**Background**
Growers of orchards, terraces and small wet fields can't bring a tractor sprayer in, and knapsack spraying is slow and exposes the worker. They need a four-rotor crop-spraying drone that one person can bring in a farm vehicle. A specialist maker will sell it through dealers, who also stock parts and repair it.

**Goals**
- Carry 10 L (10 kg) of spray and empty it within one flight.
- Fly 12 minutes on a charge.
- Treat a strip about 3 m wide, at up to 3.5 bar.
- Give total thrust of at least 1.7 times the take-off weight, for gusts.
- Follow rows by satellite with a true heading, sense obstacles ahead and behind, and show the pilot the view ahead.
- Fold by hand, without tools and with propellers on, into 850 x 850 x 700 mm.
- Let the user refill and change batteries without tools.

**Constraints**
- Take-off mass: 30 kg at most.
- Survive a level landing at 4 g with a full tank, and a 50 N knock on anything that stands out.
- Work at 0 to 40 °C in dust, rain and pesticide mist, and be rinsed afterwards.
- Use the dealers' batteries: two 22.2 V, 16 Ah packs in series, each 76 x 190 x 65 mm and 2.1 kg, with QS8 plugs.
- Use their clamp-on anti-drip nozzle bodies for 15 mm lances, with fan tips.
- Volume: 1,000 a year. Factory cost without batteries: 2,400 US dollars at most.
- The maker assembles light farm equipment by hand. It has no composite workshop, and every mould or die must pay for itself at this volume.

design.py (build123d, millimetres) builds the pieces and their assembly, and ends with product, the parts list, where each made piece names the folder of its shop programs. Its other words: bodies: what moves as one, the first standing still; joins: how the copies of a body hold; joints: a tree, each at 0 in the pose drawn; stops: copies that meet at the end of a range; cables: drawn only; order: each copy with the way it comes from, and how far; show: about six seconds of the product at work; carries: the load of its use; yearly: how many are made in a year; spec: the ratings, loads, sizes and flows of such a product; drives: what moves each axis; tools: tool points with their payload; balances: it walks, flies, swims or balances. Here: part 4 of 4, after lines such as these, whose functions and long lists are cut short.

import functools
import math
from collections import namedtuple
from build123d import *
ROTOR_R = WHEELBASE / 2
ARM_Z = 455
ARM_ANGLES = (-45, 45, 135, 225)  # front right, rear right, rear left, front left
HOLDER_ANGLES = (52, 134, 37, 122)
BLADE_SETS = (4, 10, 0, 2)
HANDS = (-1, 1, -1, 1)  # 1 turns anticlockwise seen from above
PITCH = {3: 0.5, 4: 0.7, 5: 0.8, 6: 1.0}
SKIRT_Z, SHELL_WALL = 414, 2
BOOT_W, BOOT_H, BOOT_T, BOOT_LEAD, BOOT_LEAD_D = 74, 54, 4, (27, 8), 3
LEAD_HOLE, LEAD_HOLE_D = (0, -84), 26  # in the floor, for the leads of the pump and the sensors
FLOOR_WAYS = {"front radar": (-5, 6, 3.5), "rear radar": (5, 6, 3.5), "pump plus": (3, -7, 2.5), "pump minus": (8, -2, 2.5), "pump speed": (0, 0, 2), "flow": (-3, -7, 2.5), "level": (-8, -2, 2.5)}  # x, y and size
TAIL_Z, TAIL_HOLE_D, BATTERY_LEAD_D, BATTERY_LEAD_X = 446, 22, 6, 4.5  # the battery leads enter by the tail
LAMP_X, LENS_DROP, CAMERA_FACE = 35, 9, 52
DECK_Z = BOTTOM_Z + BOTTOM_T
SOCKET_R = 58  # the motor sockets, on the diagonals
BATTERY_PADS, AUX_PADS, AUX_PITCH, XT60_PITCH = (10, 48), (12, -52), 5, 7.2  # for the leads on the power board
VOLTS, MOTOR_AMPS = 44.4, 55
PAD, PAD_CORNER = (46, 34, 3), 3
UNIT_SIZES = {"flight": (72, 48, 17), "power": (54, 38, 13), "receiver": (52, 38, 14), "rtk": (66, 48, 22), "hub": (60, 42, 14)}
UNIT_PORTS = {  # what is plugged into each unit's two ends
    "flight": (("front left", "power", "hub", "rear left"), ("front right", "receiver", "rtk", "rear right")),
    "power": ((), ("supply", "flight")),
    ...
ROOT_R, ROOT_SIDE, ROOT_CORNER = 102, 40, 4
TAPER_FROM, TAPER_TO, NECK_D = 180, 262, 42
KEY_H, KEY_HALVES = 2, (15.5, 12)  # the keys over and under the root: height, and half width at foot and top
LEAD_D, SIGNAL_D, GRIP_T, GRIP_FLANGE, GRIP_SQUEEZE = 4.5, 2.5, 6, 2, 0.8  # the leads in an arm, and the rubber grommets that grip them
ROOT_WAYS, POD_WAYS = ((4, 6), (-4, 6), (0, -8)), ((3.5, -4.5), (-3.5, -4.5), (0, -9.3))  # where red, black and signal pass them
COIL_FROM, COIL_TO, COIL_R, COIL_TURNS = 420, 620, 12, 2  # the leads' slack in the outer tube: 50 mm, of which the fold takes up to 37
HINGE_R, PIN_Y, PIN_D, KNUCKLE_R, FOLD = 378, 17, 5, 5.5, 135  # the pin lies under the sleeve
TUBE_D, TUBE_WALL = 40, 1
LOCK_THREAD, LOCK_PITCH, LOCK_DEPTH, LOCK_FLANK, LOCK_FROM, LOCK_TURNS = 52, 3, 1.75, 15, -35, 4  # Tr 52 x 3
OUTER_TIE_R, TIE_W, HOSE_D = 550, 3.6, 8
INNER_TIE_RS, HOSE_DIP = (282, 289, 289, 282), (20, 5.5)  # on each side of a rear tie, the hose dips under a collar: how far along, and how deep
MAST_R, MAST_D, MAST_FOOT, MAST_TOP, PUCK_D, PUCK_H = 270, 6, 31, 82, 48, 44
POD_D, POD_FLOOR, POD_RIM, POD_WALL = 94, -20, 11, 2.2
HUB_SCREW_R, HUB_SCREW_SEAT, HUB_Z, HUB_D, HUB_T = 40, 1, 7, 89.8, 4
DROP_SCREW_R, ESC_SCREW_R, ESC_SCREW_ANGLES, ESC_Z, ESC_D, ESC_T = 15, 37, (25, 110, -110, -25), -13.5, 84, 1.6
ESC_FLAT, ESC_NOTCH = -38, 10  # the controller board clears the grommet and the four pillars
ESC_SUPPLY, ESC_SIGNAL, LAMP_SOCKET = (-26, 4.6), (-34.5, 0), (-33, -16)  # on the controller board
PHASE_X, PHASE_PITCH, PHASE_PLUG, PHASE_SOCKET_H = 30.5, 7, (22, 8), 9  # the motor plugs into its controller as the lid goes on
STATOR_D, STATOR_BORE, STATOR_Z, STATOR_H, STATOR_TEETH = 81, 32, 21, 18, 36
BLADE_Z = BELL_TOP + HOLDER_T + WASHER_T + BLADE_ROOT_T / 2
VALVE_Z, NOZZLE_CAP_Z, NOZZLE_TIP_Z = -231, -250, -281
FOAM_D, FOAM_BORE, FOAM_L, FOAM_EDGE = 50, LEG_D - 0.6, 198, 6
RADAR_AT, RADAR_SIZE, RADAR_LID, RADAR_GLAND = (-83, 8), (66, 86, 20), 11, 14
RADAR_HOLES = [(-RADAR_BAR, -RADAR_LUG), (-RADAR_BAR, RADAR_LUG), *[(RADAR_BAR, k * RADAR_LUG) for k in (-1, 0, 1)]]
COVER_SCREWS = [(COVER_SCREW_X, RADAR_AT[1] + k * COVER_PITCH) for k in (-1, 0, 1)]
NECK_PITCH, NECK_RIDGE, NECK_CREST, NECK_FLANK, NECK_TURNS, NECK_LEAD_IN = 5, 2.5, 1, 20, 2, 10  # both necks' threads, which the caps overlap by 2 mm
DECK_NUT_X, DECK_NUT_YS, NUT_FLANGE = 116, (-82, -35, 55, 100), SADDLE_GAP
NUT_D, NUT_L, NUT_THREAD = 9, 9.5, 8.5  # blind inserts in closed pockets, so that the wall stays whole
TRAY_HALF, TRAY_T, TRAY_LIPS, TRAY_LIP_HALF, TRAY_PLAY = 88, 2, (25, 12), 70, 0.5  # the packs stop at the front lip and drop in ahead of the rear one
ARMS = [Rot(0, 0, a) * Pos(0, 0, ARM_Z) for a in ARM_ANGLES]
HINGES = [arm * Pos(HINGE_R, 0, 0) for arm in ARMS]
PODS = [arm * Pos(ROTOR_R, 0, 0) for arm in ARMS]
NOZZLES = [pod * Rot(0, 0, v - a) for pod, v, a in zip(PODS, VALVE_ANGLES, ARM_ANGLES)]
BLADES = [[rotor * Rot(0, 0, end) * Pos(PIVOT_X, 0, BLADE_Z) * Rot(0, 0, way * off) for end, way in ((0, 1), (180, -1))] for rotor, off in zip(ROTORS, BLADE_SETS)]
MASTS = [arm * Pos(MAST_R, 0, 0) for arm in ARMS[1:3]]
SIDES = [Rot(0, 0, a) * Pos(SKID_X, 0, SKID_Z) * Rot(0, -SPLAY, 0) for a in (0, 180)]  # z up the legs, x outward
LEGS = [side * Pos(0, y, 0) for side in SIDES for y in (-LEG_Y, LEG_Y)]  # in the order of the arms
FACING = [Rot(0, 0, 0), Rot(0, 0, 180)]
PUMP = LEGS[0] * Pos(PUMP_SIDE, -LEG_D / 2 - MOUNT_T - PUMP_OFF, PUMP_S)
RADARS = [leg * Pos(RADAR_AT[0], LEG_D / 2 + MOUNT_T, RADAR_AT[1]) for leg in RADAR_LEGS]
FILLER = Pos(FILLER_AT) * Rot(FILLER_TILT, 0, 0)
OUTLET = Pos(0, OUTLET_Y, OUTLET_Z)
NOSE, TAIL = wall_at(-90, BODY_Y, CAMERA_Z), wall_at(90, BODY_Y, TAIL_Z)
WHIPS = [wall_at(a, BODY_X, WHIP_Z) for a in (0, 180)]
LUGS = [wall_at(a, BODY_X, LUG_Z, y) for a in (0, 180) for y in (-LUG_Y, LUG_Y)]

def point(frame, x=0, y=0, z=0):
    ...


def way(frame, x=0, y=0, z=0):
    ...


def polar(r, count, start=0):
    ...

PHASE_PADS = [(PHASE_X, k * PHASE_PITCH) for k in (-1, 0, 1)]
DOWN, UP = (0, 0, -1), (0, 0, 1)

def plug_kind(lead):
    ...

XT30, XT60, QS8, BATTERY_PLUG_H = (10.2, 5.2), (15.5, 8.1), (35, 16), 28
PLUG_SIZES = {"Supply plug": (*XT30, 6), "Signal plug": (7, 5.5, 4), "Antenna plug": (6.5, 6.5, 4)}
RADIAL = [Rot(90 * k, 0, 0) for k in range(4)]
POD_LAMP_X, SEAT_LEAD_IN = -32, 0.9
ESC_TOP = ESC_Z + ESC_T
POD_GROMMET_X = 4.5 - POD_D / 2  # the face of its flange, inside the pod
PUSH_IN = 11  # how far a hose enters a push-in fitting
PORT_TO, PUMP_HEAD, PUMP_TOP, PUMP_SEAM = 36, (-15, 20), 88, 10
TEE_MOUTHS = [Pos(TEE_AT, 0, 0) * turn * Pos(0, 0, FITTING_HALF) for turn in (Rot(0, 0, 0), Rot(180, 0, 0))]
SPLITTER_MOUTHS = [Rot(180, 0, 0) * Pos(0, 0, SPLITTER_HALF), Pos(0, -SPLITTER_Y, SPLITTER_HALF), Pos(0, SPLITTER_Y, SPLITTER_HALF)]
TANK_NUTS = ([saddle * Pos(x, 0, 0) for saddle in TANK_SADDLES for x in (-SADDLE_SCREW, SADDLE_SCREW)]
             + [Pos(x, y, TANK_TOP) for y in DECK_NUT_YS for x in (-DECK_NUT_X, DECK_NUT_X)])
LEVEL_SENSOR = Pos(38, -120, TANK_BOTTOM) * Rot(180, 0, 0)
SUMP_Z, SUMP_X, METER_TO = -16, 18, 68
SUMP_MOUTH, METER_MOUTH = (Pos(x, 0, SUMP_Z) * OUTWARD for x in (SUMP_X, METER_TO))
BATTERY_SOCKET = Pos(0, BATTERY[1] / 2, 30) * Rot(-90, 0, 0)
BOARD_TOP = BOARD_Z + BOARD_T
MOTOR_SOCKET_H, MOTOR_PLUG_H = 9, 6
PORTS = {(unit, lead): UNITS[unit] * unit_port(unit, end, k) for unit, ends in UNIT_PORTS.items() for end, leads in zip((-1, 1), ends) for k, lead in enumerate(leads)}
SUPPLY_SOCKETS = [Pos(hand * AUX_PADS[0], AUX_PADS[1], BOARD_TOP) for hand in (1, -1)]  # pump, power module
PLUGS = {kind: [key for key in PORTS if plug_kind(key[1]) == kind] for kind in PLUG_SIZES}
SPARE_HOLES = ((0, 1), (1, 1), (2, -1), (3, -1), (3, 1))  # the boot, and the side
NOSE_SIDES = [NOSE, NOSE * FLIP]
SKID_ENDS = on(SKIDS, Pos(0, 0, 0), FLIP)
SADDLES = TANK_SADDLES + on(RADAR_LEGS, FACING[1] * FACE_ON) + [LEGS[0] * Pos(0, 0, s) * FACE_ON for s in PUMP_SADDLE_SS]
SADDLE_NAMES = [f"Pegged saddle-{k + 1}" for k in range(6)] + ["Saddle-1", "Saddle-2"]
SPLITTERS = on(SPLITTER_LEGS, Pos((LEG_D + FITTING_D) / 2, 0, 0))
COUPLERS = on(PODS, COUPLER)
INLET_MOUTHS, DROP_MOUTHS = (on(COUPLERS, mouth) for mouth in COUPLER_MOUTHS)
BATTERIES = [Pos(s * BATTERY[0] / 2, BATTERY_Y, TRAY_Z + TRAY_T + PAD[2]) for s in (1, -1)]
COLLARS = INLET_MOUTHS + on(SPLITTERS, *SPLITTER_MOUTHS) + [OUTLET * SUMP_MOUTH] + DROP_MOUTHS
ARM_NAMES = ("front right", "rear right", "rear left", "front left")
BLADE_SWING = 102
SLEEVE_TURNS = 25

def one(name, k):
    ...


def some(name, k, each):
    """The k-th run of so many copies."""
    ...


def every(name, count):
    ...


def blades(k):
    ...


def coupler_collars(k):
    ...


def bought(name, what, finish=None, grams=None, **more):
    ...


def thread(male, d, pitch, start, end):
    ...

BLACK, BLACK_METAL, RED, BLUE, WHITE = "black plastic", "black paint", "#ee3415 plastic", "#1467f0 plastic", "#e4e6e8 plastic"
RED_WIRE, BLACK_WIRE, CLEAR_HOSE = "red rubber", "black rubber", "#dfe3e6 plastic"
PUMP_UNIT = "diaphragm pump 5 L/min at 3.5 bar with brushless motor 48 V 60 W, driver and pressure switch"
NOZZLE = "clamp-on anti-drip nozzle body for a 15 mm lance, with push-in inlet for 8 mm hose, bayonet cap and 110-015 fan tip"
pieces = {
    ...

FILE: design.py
    **bought("Tank nut", "blind knurled heat-set insert M4, 9 x 10", "brass", material="brass C360", threads=[thread(False, 4, PITCH[4], (0, 0, NUT_FLANGE), (0, 0, NUT_FLANGE - NUT_THREAD))]),
    **bought("Vent", "tank breather valve for a 12 mm hole", "#c5dcf2 plastic", 5, material="PP"),
    **bought("Strainer", "suction strainer 20 x 48, 50 mesh", "stainless steel", 6, material="PP", threads=[thread(False, 12, 1.5, (0, 0, -1), (0, 0, 6))]),
    **bought("Level sensor", "optical level sensor 5 V with sealing bush for a 10 mm hole", BLACK, 12),
    **bought("Battery", "lithium polymer battery 6S 22.2 V 16 Ah 20 C with fuse, protection and thermistor", "dark grey plastic", 2100),
    **bought("Lip pad", "self-adhesive sponge strip 7 x 3, 130 long", "dark grey foam", material="foam"),
    **bought("Battery strap", "hook-and-loop strap 20 x 500", "black fabric", 10, material="fabric"),
    **bought("Pump motor", PUMP_UNIT, BLACK, 190), **bought("Pump rotor", PUMP_UNIT, "steel", 60), **bought("Pump head", PUMP_UNIT, "#e9c030 plastic", 70), **bought("Pressure switch", PUMP_UNIT, BLACK, 20),
    **bought("Flow meter", "in-line turbine flow meter 5 V, 0.3 to 6 L/min", BLACK, 20),
    **bought("Sump elbow", "bulkhead push-in elbow 8 mm with sealing ring", BLACK, 10, material="acetal (POM)", threads=[thread(True, 12, 1.5, (0, 0, -1), (0, 0, 6))]),
    **bought("Hose tee", "push-in stem tee for 8 mm hose", BLACK, 10, material="acetal (POM)"),
    **bought("Hose splitter", "push-in Y for 8 mm hose", BLACK, 9, material="acetal (POM)"), **bought("Hose coupler", "push-in straight union for 8 mm hose", BLACK, 5, material="acetal (POM)"),
    **bought("Drop hose", "polyurethane hose 8 x 5, 10 bar", CLEAR_HOSE, material="TPU"),
    **bought("Release collar", "push-in release collar 8 mm", "#2a4fd0 plastic", 1, material="acetal (POM)"),
    **bought("Suction barb", "plug-in hose barb for 12 mm hose", BLACK, 3, material="acetal (POM)"),
    **bought("Suction collar", "push-in release collar 12 mm", "#2a4fd0 plastic", 1, material="acetal (POM)"),
    **bought("Nozzle body", NOZZLE, BLACK, 30, material="acetal (POM)"), **bought("Nozzle tip", NOZZLE, "#12a060 plastic", 8, material="acetal (POM)"),
}

# ---------------------------------------------------------------- bodies, joints and joins
MODULE_NAMES = ("Flight controller-1", "Power module-1", "Receiver-1", "Positioning unit-1", "Bus hub-1")
UNIT_NAMES = dict(zip(UNIT_SIZES, MODULE_NAMES))
UNIT_PLUGS = {one(kind, k + (len(SUPPLY_SOCKETS) if kind == "Supply plug" else 0)): key for kind, keys in PLUGS.items() for k, key in enumerate(keys)}
bodies, joints, stops, drives = {"frame": ["Bottom plate-1"]}, [], [], []
joins = [
    *[[c, "Bottom plate-1", "press"] for c in every("Clinch nut", 8) + every("Standoff", 4)],
    *[[c, "Skirt-1", "press"] for c in [*every("Arm boot", 4), "Floor grommet-1", "Tail grommet-1"]],
    *[[c, "Skirt-1", "glue"] for c in [*every("Leg gasket", 4), "Canopy gasket-1"]],
    *[[one("Blanking plug", j), one("Arm boot", k), "press"] for j, (k, _) in enumerate(SPARE_HOLES)],
    *[[plug, UNIT_NAMES[unit], "press"] for plug, (unit, _) in UNIT_PLUGS.items()],
    # The pads are self-adhesive on both faces, but for those under the batteries.
    *[[one("Foam pad", k), "Bottom plate-1" if k else "Power board-1", "glue"] for k in range(5)],
    *[[pad, "Battery tray-1", "glue"] for pad in every("Foam pad", 9)[5:] + every("Lip pad", 3)],
    *[[one("Foam pad", k), unit, "glue"] for k, unit in enumerate(MODULE_NAMES)],
    # The inserts are knurled, and melted in
    *[[c, "Tank-1", "press"] for c in every("Tank nut", len(TANK_NUTS))],
    *[[c, "Canopy-1", "press"] for c in every("Canopy insert", 4)],
    ["Vent-1", "Filler cap-1", "snap"], ["Filler gasket-1", "Filler cap-1", "press"], ["Outlet gasket-1", "Outlet cap-1", "press"],
    ["Level sensor-1", "Tank-1", "snap"],
    ["Flow meter-1", "Sump elbow-1", "press"], ["Release collar-11", "Sump elbow-1", "press"], ["Suction collar-1", "Flow meter-1", "press"],
    *[[c, "Pump head-1", "press"] for c in ("Hose tee-1", "Suction barb-1")],
    *[[c, "Pump head-1", "press"] for c in ("Pump motor-1", "Pressure switch-1")],  # the pump comes screwed together
    *[[c, one("Leg", leg), "clamp"] for c, leg in zip(SADDLE_NAMES[4:], (3, 1, 0, 0))],
]
for k in range(2):
    joins += [[one("Mast collar", k), one("Inner arm", k + 1), "clamp"], [one("Mast", k), one("Mast collar", k), "glue"],
              [one("Supply socket", k), "Power board-1", "solder"], [one("Supply plug", k), one("Supply socket", k), "press"],
              [one("Battery plug", k), one("Battery", k), "press"],  # plugs hold by their sprung contacts, and pull out by hand
              *[[one("Battery strap", k), c, "tie"] for c in ("Battery-1", "Battery-2", "Battery tray-1")],
              *[[one("Leg tie", k), c, "tie"] for c in (one("Leg", 3 * k), one("Hose splitter", k))],
              *[[one("Release collar", 4 + 3 * k + j), one("Hose splitter", k), "press"] for j in range(3)]]
bodies["pump"] = ["Pump rotor-1"]
joints.append({"name": "pump", "type": "hinge", "on": "frame", "moves": "pump", "at": point(PUMP, z=38), "axis": way(PUMP, z=1)})
drives.append({"joint": "pump", "by": ["Pump motor-1", "Pump rotor-1"], "rated": 0.15, "peak": 0.3, "speed": 3000 * 6})
parked = {}
for k, name in enumerate(ARM_NAMES):
    arm, sleeve, rotor, fold = f"{name} arm", f"{name} sleeve", f"{name} rotor", f"{name} fold"
    bodies[arm] = [*(one(n, k) for n in ("Outer hinge", "Arm tube", "Outer tie", "Pod base", "Pod cap", "Pod lamp", "Controller board", "Stator hub", "Stator", "Drop socket", "Drop tube",
                                         "Pod grommet", "Gap pad", "Pod seal", "Phase socket", "Phase plug", "Drop hose", "Hose coupler", "Nozzle body", "Nozzle tip")), *coupler_collars(k),
                   *(c for n, each in (("Tube screw", 2), ("Pod bolt", 4), ("Controller screw", 4), ("Hub screw", 4), ("Winding", 2), ("Bearing outer ring", 2), ("Drop screw", 4)) for c in some(n, k, each))]
    bodies[sleeve] = [one("Lock sleeve", k)]
    bodies[rotor] = [*(one(n, k) for n in ("Bell", "Magnet ring", "Shaft", "Shaft nut", "Bearing spacer", "Blade holder", "Blade strap")),
                     *(c for n, each in (("Bearing inner ring", 2), ("Holder screw", 4), ("Blade washer", 2), ("Friction washer", 2), ("Wave spring", 2), ("Pivot bush", 2), ("Pivot bolt", 2)) for c in some(n, k, each))]
    crosswise = (ARM_ANGLES[k] - HOLDER_ANGLES[k]) % 180 - 90  # turns the holder square to its arm
    inboard = 90 if (HOLDER_ANGLES[k] + crosswise - ARM_ANGLES[k]) % 360 == 90 else -90
    ready = {sleeve: SLEEVE_TURNS * 360, rotor: crosswise, f"{name} blade 1": inboard - BLADE_SETS[k], f"{name} blade 2": BLADE_SETS[k] - inboard}
    parked.update(ready)
    # The sleeve locks the arm straight. With the sleeve back, the arm swings by hand and stays on its upright pin.
    joints += [
        {"name": fold, "type": "hinge", "on": "frame", "moves": arm, "at": point(HINGES[k], 0, PIN_Y), "axis": UP, "range": [0, FOLD], "holds_by": "hand", "after": ready},
        {"name": sleeve, "type": "screw", "on": arm, "moves": sleeve, "at": point(HINGES[k]), "axis": way(ARMS[k], 1), "pitch": LOCK_PITCH, "range": [0, SLEEVE_TURNS * 360], "comes_out": True},
        {"name": rotor, "type": "hinge", "on": arm, "moves": rotor, "at": point(PODS[k], z=STATOR_Z), "axis": UP},
    ]
    stops += [{"joint": fold, "at": angle, "between": [one("Inner hinge", k), one("Outer hinge", k)]} for angle in (0, FOLD)]
    # 100 rpm/V gives 0.095 N m an ampere: 30 A for good, 55 A at full throttle, and 4400 rpm unloaded.
    # The blades lift 66 N at 2750 rpm and 2.5 N m, which is hover with a full tank, and 140 N at 4000 rpm and 5.2 N m.
    drives.append({"joint": rotor, "by": [one("Stator", k), one("Magnet ring", k)], "rated": 2.8, "peak": 5.2, "speed": 4400 * 6})
    for j, blade in enumerate(blades(k)):
        pivot, off = f"{name} blade {j + 1}", BLADE_SETS[k] * (1, -1)[j]
        bodies[pivot] = [blade, one("Blade eye", 2 * k + j)]
        joins.append([*bodies[pivot], "overmould"])
        joints.append({"name": pivot, "type": "hinge", "on": rotor, "moves": pivot, "at": point(BLADES[k][j]), "axis": UP, "range": [-BLADE_SWING - off, BLADE_SWING - off],
                       "holds_by": [one("Friction washer", 2 * k + j), one("Blade eye", 2 * k + j)]})
        stops += [{"joint": pivot, "at": s * BLADE_SWING - off, "between": [blade, one("Blade holder", k)]} for s in (-1, 1)]
    joins += [[one(a, k), one(b, k), how] for a, b, how in (
        ("Motor socket", "Motor plug", "press"), ("Inner hinge", "Inner arm", "glue"), ("Hinge pin", "Inner hinge", "press"), ("Outer hinge", "Arm tube", "glue"),
        ("Inner tie", "Inner arm", "tie"), ("Outer tie", "Arm tube", "tie"), ("Pod base", "Arm tube", "clamp"), ("Pod cap", "Arm tube", "clamp"), ("Pod lamp", "Pod base", "glue"),
        ("Stator", "Stator hub", "glue"), ("Magnet ring", "Bell", "press"), ("Shaft", "Bell", "press"), ("Drop tube", "Drop socket", "glue"), ("Drop hose", "Nozzle body", "press"),
        ("Hose coupler", "Drop hose", "press"), ("Nozzle body", "Drop tube", "clamp"), ("Root grommet", "Inner arm", "press"),
        ("Pod grommet", "Pod base", "press"), ("Phase plug", "Stator hub", "glue"), ("Phase socket", "Controller board", "solder"), ("Gap pad", "Pod base", "glue"),
        ("Nozzle tip", "Nozzle body", "press"),  # its bayonet
        ("Shaft nut", "Shaft", "glue"))]  # thread locker
    locked = (("Tube screw", 2, "Outer hinge"), ("Holder screw", 4, "Bell"), ("Pivot bolt", 2, "Blade holder"))
    joins += [[c, one(host, k), "glue"] for kind, each, host in locked for c in some(kind, k, each)]  # thread locker
    joins += [[one("Motor socket", k), "Power board-1", "solder"], [one("Motor fuse", k), "Power board-1", "solder"], [one("Skid sleeve", k), one("Skid", k // 2), "press"], [one("Skid plug", k), one("Skid", k // 2), "press"],
              *[[c, one("Hose coupler", k), "press"] for c in coupler_collars(k)],
              # The outer rings, like the magnet ring, are pressed in with retaining compound. The inner rings slide on, and the shaft nut draws them onto the spacer.
              *[[c, one("Stator hub", k), "press"] for c in some("Bearing outer ring", k, 2)]]
bodies["filler cap"] = ["Filler cap-1", "Filler gasket-1", "Vent-1"]
joints.append({"name": "filler cap", "type": "screw", "on": "frame", "moves": "filler cap", "at": point(FILLER), "axis": way(FILLER, z=1), "pitch": NECK_PITCH, "range": [0, 5 * 360], "comes_out": True})
bodies["outlet cap"] = ["Outlet cap-1", "Outlet gasket-1", "Sump elbow-1", "Strainer-1", "Flow meter-1", "Release collar-11", "Suction collar-1"]  # it comes off to clean the strainer
joints.append({"name": "outlet cap", "type": "screw", "on": "frame", "moves": "outlet cap", "at": point(OUTLET), "axis": DOWN, "pitch": NECK_PITCH, "range": [0, 4 * 360], "comes_out": True})


# ---------------------------------------------------------------- order of assembly
def put(names, source=None, travel=20):
    names = [names] if isinstance(names, str) else names
    return {"put": names, **({"from": source, "travel": travel} if source else {})}


def each_from(names, frames, travel, **along):
    return [put(name, way(frame, **along), travel) for name, frame in zip(names, frames)]


def aside(name, steps, source, travel):
    return [{"group": name, "steps": steps}, put("@" + name, source, travel)]


def screwed(step, lead, frame):
    return {**step, "lead": lead, "at": point(frame)}


def in_place(names, how):
    return {"put": names, "in_place": how}


def pod_steps(k):
    bearings = [[one("Bearing outer ring", 2 * k + j), one("Bearing inner ring", 2 * k + j)] for j in range(2)]
    rotor = [put(one("Bell", k)), put(one("Shaft", k), UP, 55), put(one("Magnet ring", k), DOWN, 15)]
    motor = [put(one("Stator hub", k)), put(bearings[0], DOWN, 15), put(one("Bearing spacer", k), UP, 30), put(bearings[1], UP, 15), put([one("Stator", k), *some("Winding", k, 2)], UP, 30),
             put(one("Phase plug", k), DOWN, 10), put(one("Pod seal", k), DOWN, 6), *aside(f"rotor {k + 1}", rotor, UP, 50), put(one("Shaft nut", k), DOWN, 12)]
    board = [put(one("Controller board", k)), put(one("Phase socket", k), UP, 10)]
    coupler = [put(one("Hose coupler", k)), *each_from(coupler_collars(k), (INLET_MOUTHS[k], DROP_MOUTHS[k]), 8, z=1)]
    drop = [put(one("Drop socket", k), DOWN, 10), put(some("Drop screw", k, 4), DOWN, 65), put(one("Drop tube", k), DOWN, 35), in_place([one("Drop hose", k)], "threaded"),
            put([one("Nozzle body", k), one("Nozzle tip", k)], DOWN, 22), *aside(f"coupler {k + 1}", coupler, way(COUPLERS[k], z=1), 18)]
    return [put(one("Pod base", k)), put(one("Pod grommet", k), way(ARMS[k], -1), 75), put(one("Pod lamp", k), DOWN, 10), put(one("Gap pad", k), UP, 35),
            *aside(f"controller {k + 1}", board, UP, 30), put(some("Controller screw", k, 4), UP, 35), *aside(f"motor {k + 1}", motor, UP, 25), put(some("Hub screw", k, 4), DOWN, 40), *drop]


def root_steps(k):
    """A bare inner arm slides in through its open window, over the lower clamps, and is lowered until its key lies between them. Its boot then holds it until the clamps are bolted."""
    out, plugs = way(ARMS[k], 1), [one("Blanking plug", j) for j, hole in enumerate(SPARE_HOLES) if hole[0] == k]
    return [{"put": [one("Inner arm", k)], "path": [[0, 0, KEY_H + 0.1], list(Vector(out) * 80)]},
            *aside(f"boot {k + 1}", [put(one("Arm boot", k)), put(plugs, way(ARMS[k], -1), 10)], out, 180), put(some("Arm clamp", 2 * k + 1, 2), UP, 55)]


def arm_steps(k):
    out, radial = way(ARMS[k], 1), [ARMS[k] * turn for turn in RADIAL]
    outer = [put(one("Outer hinge", k)), put(one("Arm tube", k), out, 45), *each_from(some("Tube screw", k, 2), radial[::2], 10, z=1)]
    mast = [put(one("Mast collar", k - 1), out, 85), put(one("Pinch screw", k - 1), UP, 30), put(one("Mast", k - 1), UP, 12),
            put(one("Satellite antenna", k - 1), UP, 12)] if k in (1, 2) else []
    return [*mast, put(one("Inner hinge", k), out, 48), *each_from(some("Collar screw", k, 4), radial, 14, z=1), put(one("Sleeve seal", k), out, 50),
            *aside(f"outer arm {k + 1}", outer, out, 20), put(one("Hinge pin", k), UP, 40), screwed(put(one("Lock sleeve", k), out, 320), LOCK_PITCH, HINGES[k]),
            {"group": f"pod {k + 1}", "steps": pod_steps(k)}, {"put": [f"@pod {k + 1}"], "path": [[0, 0, -3], list(Vector(out) * 65)]},
            put(one("Pod cap", k), UP, 30), put(some("Pod bolt", k, 4), UP, 25), put(one("Root grommet", k), way(ARMS[k], -1), 12), put(one("Motor plug", k), UP, 12)]


def propeller_steps(k):
    return [put(one("Blade holder", k)), put(some("Blade washer", k, 2), UP, 15), put(some("Pivot bush", k, 2), UP, 15),
            *[step for blade, eye in zip(blades(k), some("Blade eye", k, 2)) for step in aside(f"moulded {blade}", [put(eye), put(blade, UP, 12)], UP, 25)], put(some("Friction washer", k, 2), UP, 10),
            put(some("Wave spring", k, 2), UP, 10), put(one("Blade strap", k), UP, 10), put(some("Pivot bolt", k, 2), UP, 30)]


def saddle_steps(k):
    back, outward = way(SADDLES[k + 4], z=1), (math.copysign(80, point(SADDLES[k + 4])[0]), 0, 0)
    return [put(SADDLE_NAMES[k + 4], back, 25), {"put": some("Saddle screw", k, 2), "path": [list(Vector(back) * 32), outward]}]


def tank_saddle_steps(k):
    back = way(SADDLES[k], z=1)
    return [put(SADDLE_NAMES[k], back, 25), put(some("Tank washer", k, 2), back, 22), put(some("Tank screw", k, 2), back, 16)]


def leg_steps(k):
    bolt = LEGS[k] * FACING[k % 2]
    return [put(one("Leg", k), way(LEGS[k], z=-1), 60), put(one("Leg washer", k), way(bolt, y=-1), 5), put(one("Leg bolt", k), way(bolt, y=-1), 40),
            put(one("Leg washer", k + 4), way(bolt, y=1), 14), put(one("Leg nut", k), way(bolt, y=1), 14)]


def tee_steps(k):
    out, back = way(LEGS[k], 1), way(LEGS[k], -1)
    return [put(one("Tee half", 2 * k), out, 20), put(one("Tee half", 2 * k + 1), back, 20), put(some("Tee washer", 2 * k, 3), out, 14),
            put([*some("Tee screw", k, 2), one("Tee bolt", k)], out, 40), put(some("Tee washer", 2 * k + 1, 3), back, 14), put(some("Tee nut", k, 3), back, 14),
            put(one("Skid plug", k), way(SKID_ENDS[k], z=1), 16), put(one("Skid sleeve", k), way(SKID_ENDS[k], z=1), FOAM_L + 5)]


def radar_steps(k):
    ahead = way(RADARS[k], y=1)
    return [put(one("Radar bracket", k), ahead, 20), *saddle_steps(k), put(one("Radar", k), ahead, 20), put(some("Radar screw", k, len(RADAR_HOLES)), ahead, 25),
            put(one("Clamp cover", k), ahead, 10), put(some("Cover screw", k, len(COVER_SCREWS)), ahead, 12)]


def splitter_steps(k):
    collars = range(4 + 3 * k, 7 + 3 * k)
    return aside(f"splitter {k + 1}", [put(one("Hose splitter", k)), *[put(one("Release collar", j), way(COLLARS[j], z=1), 8) for j in collars]], way(SPLITTERS[k], 1), 20)


pump_steps = [put("Pump plate-1", (0, -1, 0), 20), *saddle_steps(2), *saddle_steps(3),
              put(["Pump motor-1", "Pump rotor-1", "Pump head-1", "Pressure switch-1"], (0, -1, 0), 30), put(every("Pump screw", 4), (0, -1, 0), 60), put("Hose tee-1", way(PUMP, 1), 14),
              put("Suction barb-1", way(PUMP, -1), 14)]
core_steps = [put("Bottom plate-1"), put(every("Clinch nut", 8) + every("Standoff", 4), DOWN, 14), put(every("Leg socket", 4), DOWN, 20), put(every("Socket screw", 8), UP, 12),
              *aside("board", [put("Power board-1"), put(every("Motor socket", 4) + every("Motor fuse", 4) + every("Supply socket", 2), UP, 10)], UP, 15), put(every("Board screw", 4), UP, 20), put(every("Foam pad", 5), UP, 20),
              put(list(MODULE_NAMES), UP, 20), *[put(plug, way(PORTS[key], z=1), 8) for plug, key in UNIT_PLUGS.items()], put(every("Supply plug", 2), UP, 12)]
outlet_steps = [put("Outlet cap-1"), put("Sump elbow-1", DOWN, 14), put("Outlet gasket-1", UP, 20), put("Strainer-1", UP, 20),
                put("Release collar-11", (1, 0, 0), 12), put("Flow meter-1", (1, 0, 0), 20), put("Suction collar-1", (1, 0, 0), 8)]
filler_steps = [put("Filler cap-1"), put("Filler gasket-1", way(FILLER, z=-1), 30), put("Vent-1", way(FILLER, z=1), 14)]
tank_steps = [put("Tank-1"), *each_from(every("Tank nut", len(TANK_NUTS)), TANK_NUTS, 14, z=1), put("Level sensor-1", DOWN, 15), {"group": "outlet", "steps": outlet_steps}, screwed(put("@outlet", DOWN, 56), NECK_PITCH, OUTLET),
              put(every("Tray washer", 4), UP, 10), put("Battery tray-1", UP, 10), put(every("Tray screw", 4), UP, 14), put(every("Foam pad", 9)[5:], UP, 10),
              put(every("Lip pad", 2), (0, 1, 0), 10), put("Lip pad-3", (0, -1, 0), 10)]
order = [
    put("Skirt-1"), put("Floor grommet-1", UP, 10), put("Tail grommet-1", way(TAIL, -1), 10),
    *each_from(every("Whip antenna", 2), WHIPS, 14, x=1), *each_from(every("Antenna washer", 2), WHIPS, 12, x=-1), *each_from(every("Antenna nut", 2), WHIPS, 12, x=-1),
    put(every("Camera bracket", 2), way(NOSE, 1), 10), put(every("Bracket screw", 2), way(NOSE, 1), 12), put(every("Bracket nut", 2), way(NOSE, -1), 10),
    put(["Camera-1", "Camera lamp-1", "Camera lamp-2", "Camera lens-1"], way(NOSE, 1), 20), *each_from(every("Camera screw", 2), NOSE_SIDES, 10, y=1),
    *aside("core", core_steps, UP, 130), put(every("Skirt screw", 4), UP, 14), put([c for k in range(4) for c in some("Arm clamp", 2 * k, 2)], UP, 80),
    *[step for k in range(4) for step in root_steps(k)], put("Top plate-1", UP, 35), put(every("Clamp bolt", 16), UP, 65),
    *[step for k in range(4) for step in arm_steps(k)], *each_from(every("Leg gasket", 4), LEGS, 45, z=-1),
    *[step for k in range(4) for step in leg_steps(k)], *each_from(every("Skid", 2), SIDES, 20, z=-1), *[step for k in range(4) for step in tee_steps(k)],
    *aside("tank", tank_steps, DOWN, 330), *[step for k in range(4) for step in tank_saddle_steps(k)],
    *pump_steps, *radar_steps(0), *radar_steps(1), *splitter_steps(0), *splitter_steps(1), in_place(every("Leg tie", 2) + every("Inner tie", 4) + every("Outer tie", 4), "tied"),
    *[{"put": [pack], "path": [[0, 0, TRAY_LIPS[1] - TRAY_T - PAD[2] + 1], [0, 200, 0]]} for pack in every("Battery", 2)],
    in_place(every("Battery strap", 2), "threaded"), put(every("Battery plug", 2), (0, 1, 0), 12),
    {"group": "filler", "steps": filler_steps}, screwed(put("@filler", way(FILLER, z=1), 30), NECK_PITCH, FILLER),
    put("Canopy gasket-1", UP, 25), *aside("canopy", [put("Canopy-1"), *each_from(every("Canopy insert", 4), LUGS, 8, x=1)], UP, 40), *each_from(every("Canopy screw", 4), LUGS, 14, x=1),
    *[step for k in range(4) for step in (*aside(f"propeller {k + 1}", propeller_steps(k), UP, 25), put(some("Holder screw", k, 4), UP, 25))],
]


# ---------------------------------------------------------------- cables and hoses
# Rails
#   44.4 V (50.4 V charged): two 6S packs in series, 74 A in hover and 220 A in a burst; 8 AWG from the QS8-S plugs to the power board. Pulling a plug isolates the aircraft.
#   44.4 V, 18 A in hover for each rotor, and 55 A at most, which its controller measures and limits: 60 A fuse on the power board, XT60 socket, 12 AWG pair inside the arm, controller board, phase plug, stator.
#   44.4 V, 1.4 A: fuse and XT30 socket on the power board to the pump's own driver. 44.4 V, 0.7 A: the same to the power module.
#   5 V 2 A and 12 V 1.5 A: power module to the flight controller, and through its bus cables to every other unit.
# Signals
#   Each controller board: throttle pulses from the flight controller, and speed, current and temperature back, by the thin lead in its arm. It feeds its pod lamp through a fuse.
#   Radars, flow meter, level sensor and pump speed: bus hub. Camera and whip antennas: receiver. Satellite antennas: positioning unit.
def cable(d, finish, *stops):
    """Each stop is (body, place, direction); without a direction the cable runs on smoothly."""
    spots = [Vector(stop[1]) for stop in stops]
    runs = [(b - a).normalized() for a, b in zip(spots, spots[1:])]
    smooth = [runs[0], *(a + b for a, b in zip(runs, runs[1:])), runs[-1]]
    headings = [Vector(stop[2]) if len(stop) > 2 else onward for stop, onward in zip(stops, smooth)]
    return {"d": d, "finish": finish, "through": [[stop[0], [round(v, 2) for v in spot], [round(v, 3) for v in heading.normalized()]] for stop, spot, heading in zip(stops, spots, headings)]}


def via(frame, *rows, body="frame"):
    """Stops given in a frame, as x, y, z and perhaps a direction."""
    return [(body, point(frame, *row[:3]), *([way(frame, *row[3])] if len(row) > 3 else [])) for row in rows]


WORLD, EAST, WEST, NORTH, SOUTH = Pos(0, 0, 0), (1, 0, 0), (-1, 0, 0), (0, 1, 0), (0, -1, 0)
PLUG_TOP = BOARD_TOP + MOTOR_SOCKET_H + MOTOR_PLUG_H - ARM_Z
PLUG_Y, PLUG_Z = point(BATTERIES[0] * BATTERY_SOCKET, z=BATTERY_PLUG_H)[1:]
FLIGHT_Z = BOARD_TOP + PAD[2] + UNIT_SIZES["flight"][2] / 2


def port(unit, lead):
    """The back of a lead's plug in a cased unit: its place, and the way out of it."""
    mouth = PORTS[unit, lead]
    return "frame", point(mouth, z=PLUG_SIZES[plug_kind(lead)][2]), way(mouth, z=1)


def into(stop):
    return stop[0], stop[1], tuple(-v for v in stop[2])


def along_arm(k, root, hinge, phase, pod):
    """A lead's way from the root's grommet through the hinge, round its coil of slack, to the pod's grommet. root, hinge and pod are (y, z); phase is where its coil starts."""
    steps = 4 * COIL_TURNS
    lean = 2 * math.pi * COIL_TURNS * COIL_R / (COIL_TO - COIL_FROM)
    coil = []
    for j in range(steps + 1):
        a = math.radians(phase + 90 * j)
        heading = (1, -lean * math.sin(a), lean * math.cos(a)) if 0 < j < steps else EAST
        coil.append((COIL_FROM + (COIL_TO - COIL_FROM) * j / steps, COIL_R * math.cos(a), COIL_R * math.sin(a), heading))
    return [*via(ARMS[k], (ROOT_R - GRIP_FLANGE - 1, *root, EAST), (ROOT_R + GRIP_T + 2, *root, EAST), (HINGE_R - 14, *hinge, EAST)),
            *via(ARMS[k], (HINGE_R + 14, *hinge, EAST), *coil, (ROTOR_R + POD_GROMMET_X - GRIP_T - 2, *pod, EAST), (ROTOR_R + POD_GROMMET_X + GRIP_FLANGE, *pod, EAST), body=f"{ARM_NAMES[k]} arm")]


def arm_cables(k):
    arm, name = ARMS[k], f"{ARM_NAMES[k]} arm"
    leads = []
    for j, (side, finish) in enumerate(((1, RED_WIRE), (-1, BLACK_WIRE))):
        leads.append(cable(LEAD_D, finish, *via(arm, (SOCKET_R, side * XT60_PITCH / 2, PLUG_TOP, UP), (SOCKET_R + 16, side * XT60_PITCH / 2, 16, EAST)),
                           *along_arm(k, ROOT_WAYS[j], (2.6 * side + 2, 0), 180 * j, POD_WAYS[j]),
                           *via(PODS[k], (ESC_SUPPLY[0], ESC_SUPPLY[1] * side, ESC_TOP, (0.7, 0, -1)), body=name)))
    east, north = (1 if k < 2 else -1), (1 if k in (1, 2) else -1)
    leads.append(cable(SIGNAL_D, "white rubber", port("flight", ARM_NAMES[k]), *via(WORLD, (east * 53, north * 24, FLIGHT_Z), (east * 62, north * 46, FLIGHT_Z - 3)),
                       *along_arm(k, ROOT_WAYS[2], (2, -6), 270, POD_WAYS[2]), *via(PODS[k], (*ESC_SIGNAL, ESC_TOP, (1, 0, -1)), body=name)))
    lid = HUB_Z + HUB_T
    for pad, r, finish in zip(PHASE_PADS, (22.5, 37, 30), ("blue rubber", "yellow rubber", "orange rubber")):  # their slack lies between the lid and the coils
        slack = [(*polar(r, 1, a)[0], lid + 3) for a in (math.degrees(pad[1] / PHASE_X) + 30, 70)]
        leads.append(cable(2.8, finish, *via(PODS[k], (*pad, lid, (r - PHASE_X, 8, 8)), *slack, (*polar(max(r, 26), 1, 105)[0], STATOR_Z - (2 if r < 26 else 3.5)), body=name)))
    leads.append(cable(1.5, BLACK_WIRE, *via(PODS[k], (POD_LAMP_X, 0, POD_FLOOR, UP), (POD_LAMP_X - 1.5, -4, ESC_Z - 2.2), (ESC_FLAT - 1.2, -12, ESC_Z - 0.5), (ESC_FLAT - 1.2, -14, ESC_TOP + 6),
                                             (LAMP_SOCKET[0] - 3, LAMP_SOCKET[1] + 0.5, ESC_TOP + 10), (*LAMP_SOCKET, ESC_TOP + 4.3, DOWN), body=name)))
    splitter = SPLITTERS[0 if k < 2 else 1] * SPLITTER_MOUTHS[1 + k % 2]
    start = [(east * 156, north * 110, 404)] if north < 0 else [(east * 160, -30, 404), (east * 168, 60, 398), (east * 172, 130, 404)]
    tie_r, under, (run, dip) = INNER_TIE_RS[k], -NECK_D / 2 - HOSE_D / 2, HOSE_DIP
    tied = [(tie_r + s * run, 0, under - abs(s) * dip, (run, 0, -s * dip)) for s in ((0,) if north < 0 else (-1, 0, 1))]
    leads.append(cable(HOSE_D, CLEAR_HOSE, *via(splitter, (0, 0, -10, UP), (0, 0, 5, UP)), *via(WORLD, *start),
                       *via(arm, *tied, (345, 2, -37, EAST)),
                       *via(arm, (420, 2, -38, EAST), (OUTER_TIE_R, 0, -TUBE_D / 2 - HOSE_D / 2, EAST), (605, 0, -29), body=name),
                       *via(INLET_MOUTHS[k], (0, 0, 5, DOWN), (0, 0, -PUSH_IN, DOWN), body=name)))
    return leads


def up_a_flank(hand, y, lead, *start):
    """A lead from below that climbs between the legs and passes the floor's grommet by its own hole."""
    x_in, y_in = LEAD_HOLE[0] + FLOOR_WAYS[lead][0], LEAD_HOLE[1] + FLOOR_WAYS[lead][1]
    return [*start, *via(WORLD, (hand * 186, y, 235), (hand * 168, y, 300), (hand * 135, y - 6, 372), (hand * 60, y_in + 12, 388), (x_in, y_in, SKIRT_Z - GRIP_T, UP), (x_in, y_in, DECK_Z + 4, UP))]


def to_the_hub(lead):
    end, k = port("hub", lead), UNIT_PORTS["hub"][0].index(lead)
    return [*via(WORLD, (-24, -74 + k, 472 - 2 * k), (-60, -46, 478 - k), (end[1][0] + 10, -46 + k / 2, 458 - k)), into(end)]


def through_boot(k, side, *ends):
    return [*via(ARMS[k], (182, side * BOOT_LEAD[0], BOOT_LEAD[1], WEST), (166, side * BOOT_LEAD[0], BOOT_LEAD[1], WEST), (152, side * 36, BOOT_LEAD[1], WEST)), *ends]


cables = [lead for k in range(4) for lead in arm_cables(k)]
for k, (hand, finish, side, radar) in enumerate(((1, RED_WIRE, "right antenna", "front radar"), (-1, BLACK_WIRE, "left antenna", "rear radar"))):
    cables.append(cable(BATTERY_LEAD_D, finish, *via(WORLD, (hand * 46, PLUG_Y, PLUG_Z, NORTH), (hand * 30, PLUG_Y + 26, (PLUG_Z + TAIL_Z) / 2, (-hand * 0.3, 0, 1))),
                        *via(TAIL, (GRIP_T, -hand * BATTERY_LEAD_X, 0, WEST), (-GRIP_T, -hand * BATTERY_LEAD_X, 0, WEST)),
                        *via(WORLD, (hand * 7, 90, 468, SOUTH), (hand * BATTERY_PADS[0], BATTERY_PADS[1], BOARD_TOP, DOWN))))
    end = port("receiver", side)
    cables.append(cable(2, BLACK_WIRE, *via(WHIPS[k], (-9, 0, 0, WEST)), *via(WORLD, (hand * 134, 0, 456, UP), (hand * 112, -22, 471), (hand * 56, -50, 477), (end[1][0], -76, 462)), into(end)))
    finish_at = via(WORLD, (121, 52, 456)) if hand > 0 else via(WORLD, (-112, 48, 468), (-60, 40, 476), (60, 40, 476), (86, 46, 458))
    cables.append(cable(BOOT_LEAD_D, BLACK_WIRE, *via(MASTS[k], (0, -hand * 16, MAST_TOP, DOWN), (-6, -hand * 18, 44), (-40, -hand * 25, 18)), *through_boot(k + 1, -hand, *finish_at, into(port("rtk", side)))))
    cables.append(cable(FLOOR_WAYS[radar][2], BLACK_WIRE, *up_a_flank(-hand, -30 + 20 * k, radar, *via(RADARS[k], (-RADAR_SIZE[0] / 2 - RADAR_GLAND, RADAR_SIZE[2] / 2, 0, WEST), (-75, 8, 12)),
                                                                      *via(WORLD, (-hand * 70, -50 + 70 * k, 150 + 20 * k), (-hand * 150, -30 + 20 * k, 185))), *to_the_hub(radar)))
SUPPLY_TOP = MOTOR_SOCKET_H + PLUG_SIZES["Supply plug"][2]
cables += [
    cable(BATTERY_LEAD_D, RED_WIRE, *via(WORLD, (-30, PLUG_Y, PLUG_Z, NORTH), (0, PLUG_Y + 27, PLUG_Z - 8, EAST), (30, PLUG_Y, PLUG_Z, SOUTH))),  # joins the packs in series
    *[cable(2, finish, *via(SUPPLY_SOCKETS[1], (dx, 0, SUPPLY_TOP, UP), (dx / 2 - 2, -14, SUPPLY_TOP + 10 + dx, SOUTH)), *via(PORTS["power", "supply"], (dx, 0, PLUG_SIZES["Supply plug"][2], DOWN)))
      for finish, dx in ((RED_WIRE, -AUX_PITCH / 2), (BLACK_WIRE, AUX_PITCH / 2))],
    cable(3, BLACK_WIRE, port("power", "flight"), *via(WORLD, (-36, -70, 452), (-30, -44, 468), (-44, -22, 472), (-55, -9, 462)), into(port("flight", "power"))),
    cable(3, BLACK_WIRE, port("receiver", "flight"), *via(WORLD, (27, -70, 452), (27, -44, 468), (44, -22, 472), (55, -9, 462)), into(port("flight", "receiver"))),
    cable(3, BLACK_WIRE, port("rtk", "flight"), *via(WORLD, (92, -48, 446, WEST), (74, -24, 450, NORTH), (56, 5, FLIGHT_Z, WEST)), into(port("flight", "rtk"))),
    cable(3, BLACK_WIRE, port("hub", "flight"), *via(WORLD, (-92, 46, 443, EAST), (-74, 26, 450, SOUTH), (-56, 6, FLIGHT_Z, EAST)), into(port("flight", "hub"))),
    cable(BOOT_LEAD_D, BLACK_WIRE, *via(NOSE, (38, 55, -LENS_DROP, NORTH), (36, 82, -4)), *via(ARMS[0], (196, -32, 4)),
          *through_boot(0, -1, *via(WORLD, (64, -132, 462), (56, -154, 456), (40, -167, 446, (-1, -0.1, -0.4))), into(port("receiver", "camera")))),
    *[cable(FLOOR_WAYS[lead][2], finish, *up_a_flank(1, -44 + 4 * j, lead, *via(PUMP, (-4 + 4 * j, 10, PUMP_TOP, UP)), *via(LEGS[0], (20, -24, 200 + 3 * j), (18, 12 + 3 * j, 214 + 3 * j))),
            *via(SUPPLY_SOCKETS[0], (dx - 2, -17, SUPPLY_TOP + 12, NORTH), (dx, 0, SUPPLY_TOP, DOWN)))
      for j, (lead, finish, dx) in enumerate((("pump plus", RED_WIRE, -AUX_PITCH / 2), ("pump minus", BLACK_WIRE, AUX_PITCH / 2)))],
    *[cable(FLOOR_WAYS[lead][2], finish, *up_a_flank(hand, y, lead, *start), *to_the_hub(lead)) for lead, finish, hand, y, start in (
        ("pump speed", "white rubber", 1, -36, [*via(PUMP, (4, 10, PUMP_TOP, UP)), *via(LEGS[0], (20, -24, 206), (18, 18, 220))]),
        ("flow", BLACK_WIRE, -1, -38, [*via(OUTLET, (38, 9, SUMP_Z, NORTH)), *via(WORLD, (10, -80, 135), (-80, -44, 160), (-150, -38, 190))]),
        ("level", BLACK_WIRE, -1, -42, [*via(LEVEL_SENSOR, (0, 0, 14, UP)), *via(WORLD, (24, -98, 134), (-20, -74, 146), (-80, -50, 162), (-150, -42, 192))]))],
    cable(12, "#b9bcbf plastic", *via(OUTLET * METER_MOUTH, (0, 0, -10, UP), (0, 0, 6, UP)), *via(WORLD, (145, -123, 92)), *via(PUMP, (-PORT_TO - 17, 0, 0, EAST), (-PORT_TO - 5, 0, 0, EAST))),
    cable(HOSE_D, CLEAR_HOSE, *via(PUMP * TEE_MOUTHS[0], (0, 0, -10, UP), (0, 0, 2, UP)), *via(WORLD, (280, -110, 194), (213, -96, 260)), *via(SPLITTERS[0] * SPLITTER_MOUTHS[0], (0, 0, 12, DOWN), (0, 0, -10, DOWN))),
    cable(HOSE_D, CLEAR_HOSE, *via(PUMP * TEE_MOUTHS[1], (0, 0, -10, UP), (0, 0, 2, UP)), *via(WORLD, (312, -124, 70), (236, -140, 66), (122, -118, 70), (40, -90, 110), (-60, -40, 150), (-165, -20, 195),
          (-192, -32, 255)), *via(SPLITTERS[1] * SPLITTER_MOUTHS[0], (0, 0, 12, DOWN), (0, 0, -10, DOWN))),
]

folds = [f"{name} fold" for name in ARM_NAMES]
show = [
    {"move": parked, "seconds": 1},
    {"move": dict.fromkeys(folds, FOLD), "seconds": 1.2},
    {"move": dict.fromkeys(folds, 0), "seconds": 1.2},
    {"move": dict.fromkeys(parked, 0), "seconds": 1},
    {"move": {"pump": 2880, **{f"{name} rotor": 1800 * hand for name, hand in zip(ARM_NAMES, HANDS)}}, "light": True, "seconds": 3.5, "steady": True},
]

product = {
    "name": "Four-rotor crop sprayer, 10 L",
    "yearly": 1000,
    "pieces": pieces,
    "bodies": bodies,
    "joins": joins,
    "joints": joints,
    "stops": stops,
    "drives": drives,
    "tools": [{"on": "Tank-1", "at": [0, -25, 255], "payload_kg": 10}],
    "balances": True,
    "cables": cables,
    "order": order,
    "show": show,
    "carries": [{"on": ["Tank-1"], "newtons": 100}],
    "spec": {
        "grams": 15500,
        "volts": VOLTS, "watts": 3300, "run_hours": 0.2,
        # Full thrust on each rotor. The tank is vented, and holds only its own head of liquid.
        "loads": [*({"on": one("Blade holder", k), "newtons": 150, "way": UP, "at": point(PODS[k], z=BLADE_Z)} for k in range(4)),
                  *({"in": vessel, "bar": 0.03} for vessel in ("Tank-1", "Filler cap-1", "Outlet cap-1"))],
        "flows": [{"of": "water", "bar": 0.03, "in": point(FILLER, z=-15), "out": point(OUTLET * METER_MOUTH, z=-6), "bore": 5},
                  {"of": "water", "bar": 3.5, "in": point(PUMP, -PORT_TO - 12), "out": point(PUMP * TEE_MOUTHS[0], z=-6), "bore": 4},
                  {"of": "water", "bar": 3.5, "in": point(INLET_MOUTHS[0], z=-8), "out": point(NOZZLES[0], z=NOZZLE_TIP_Z + 3), "bore": 1}],
    },
}
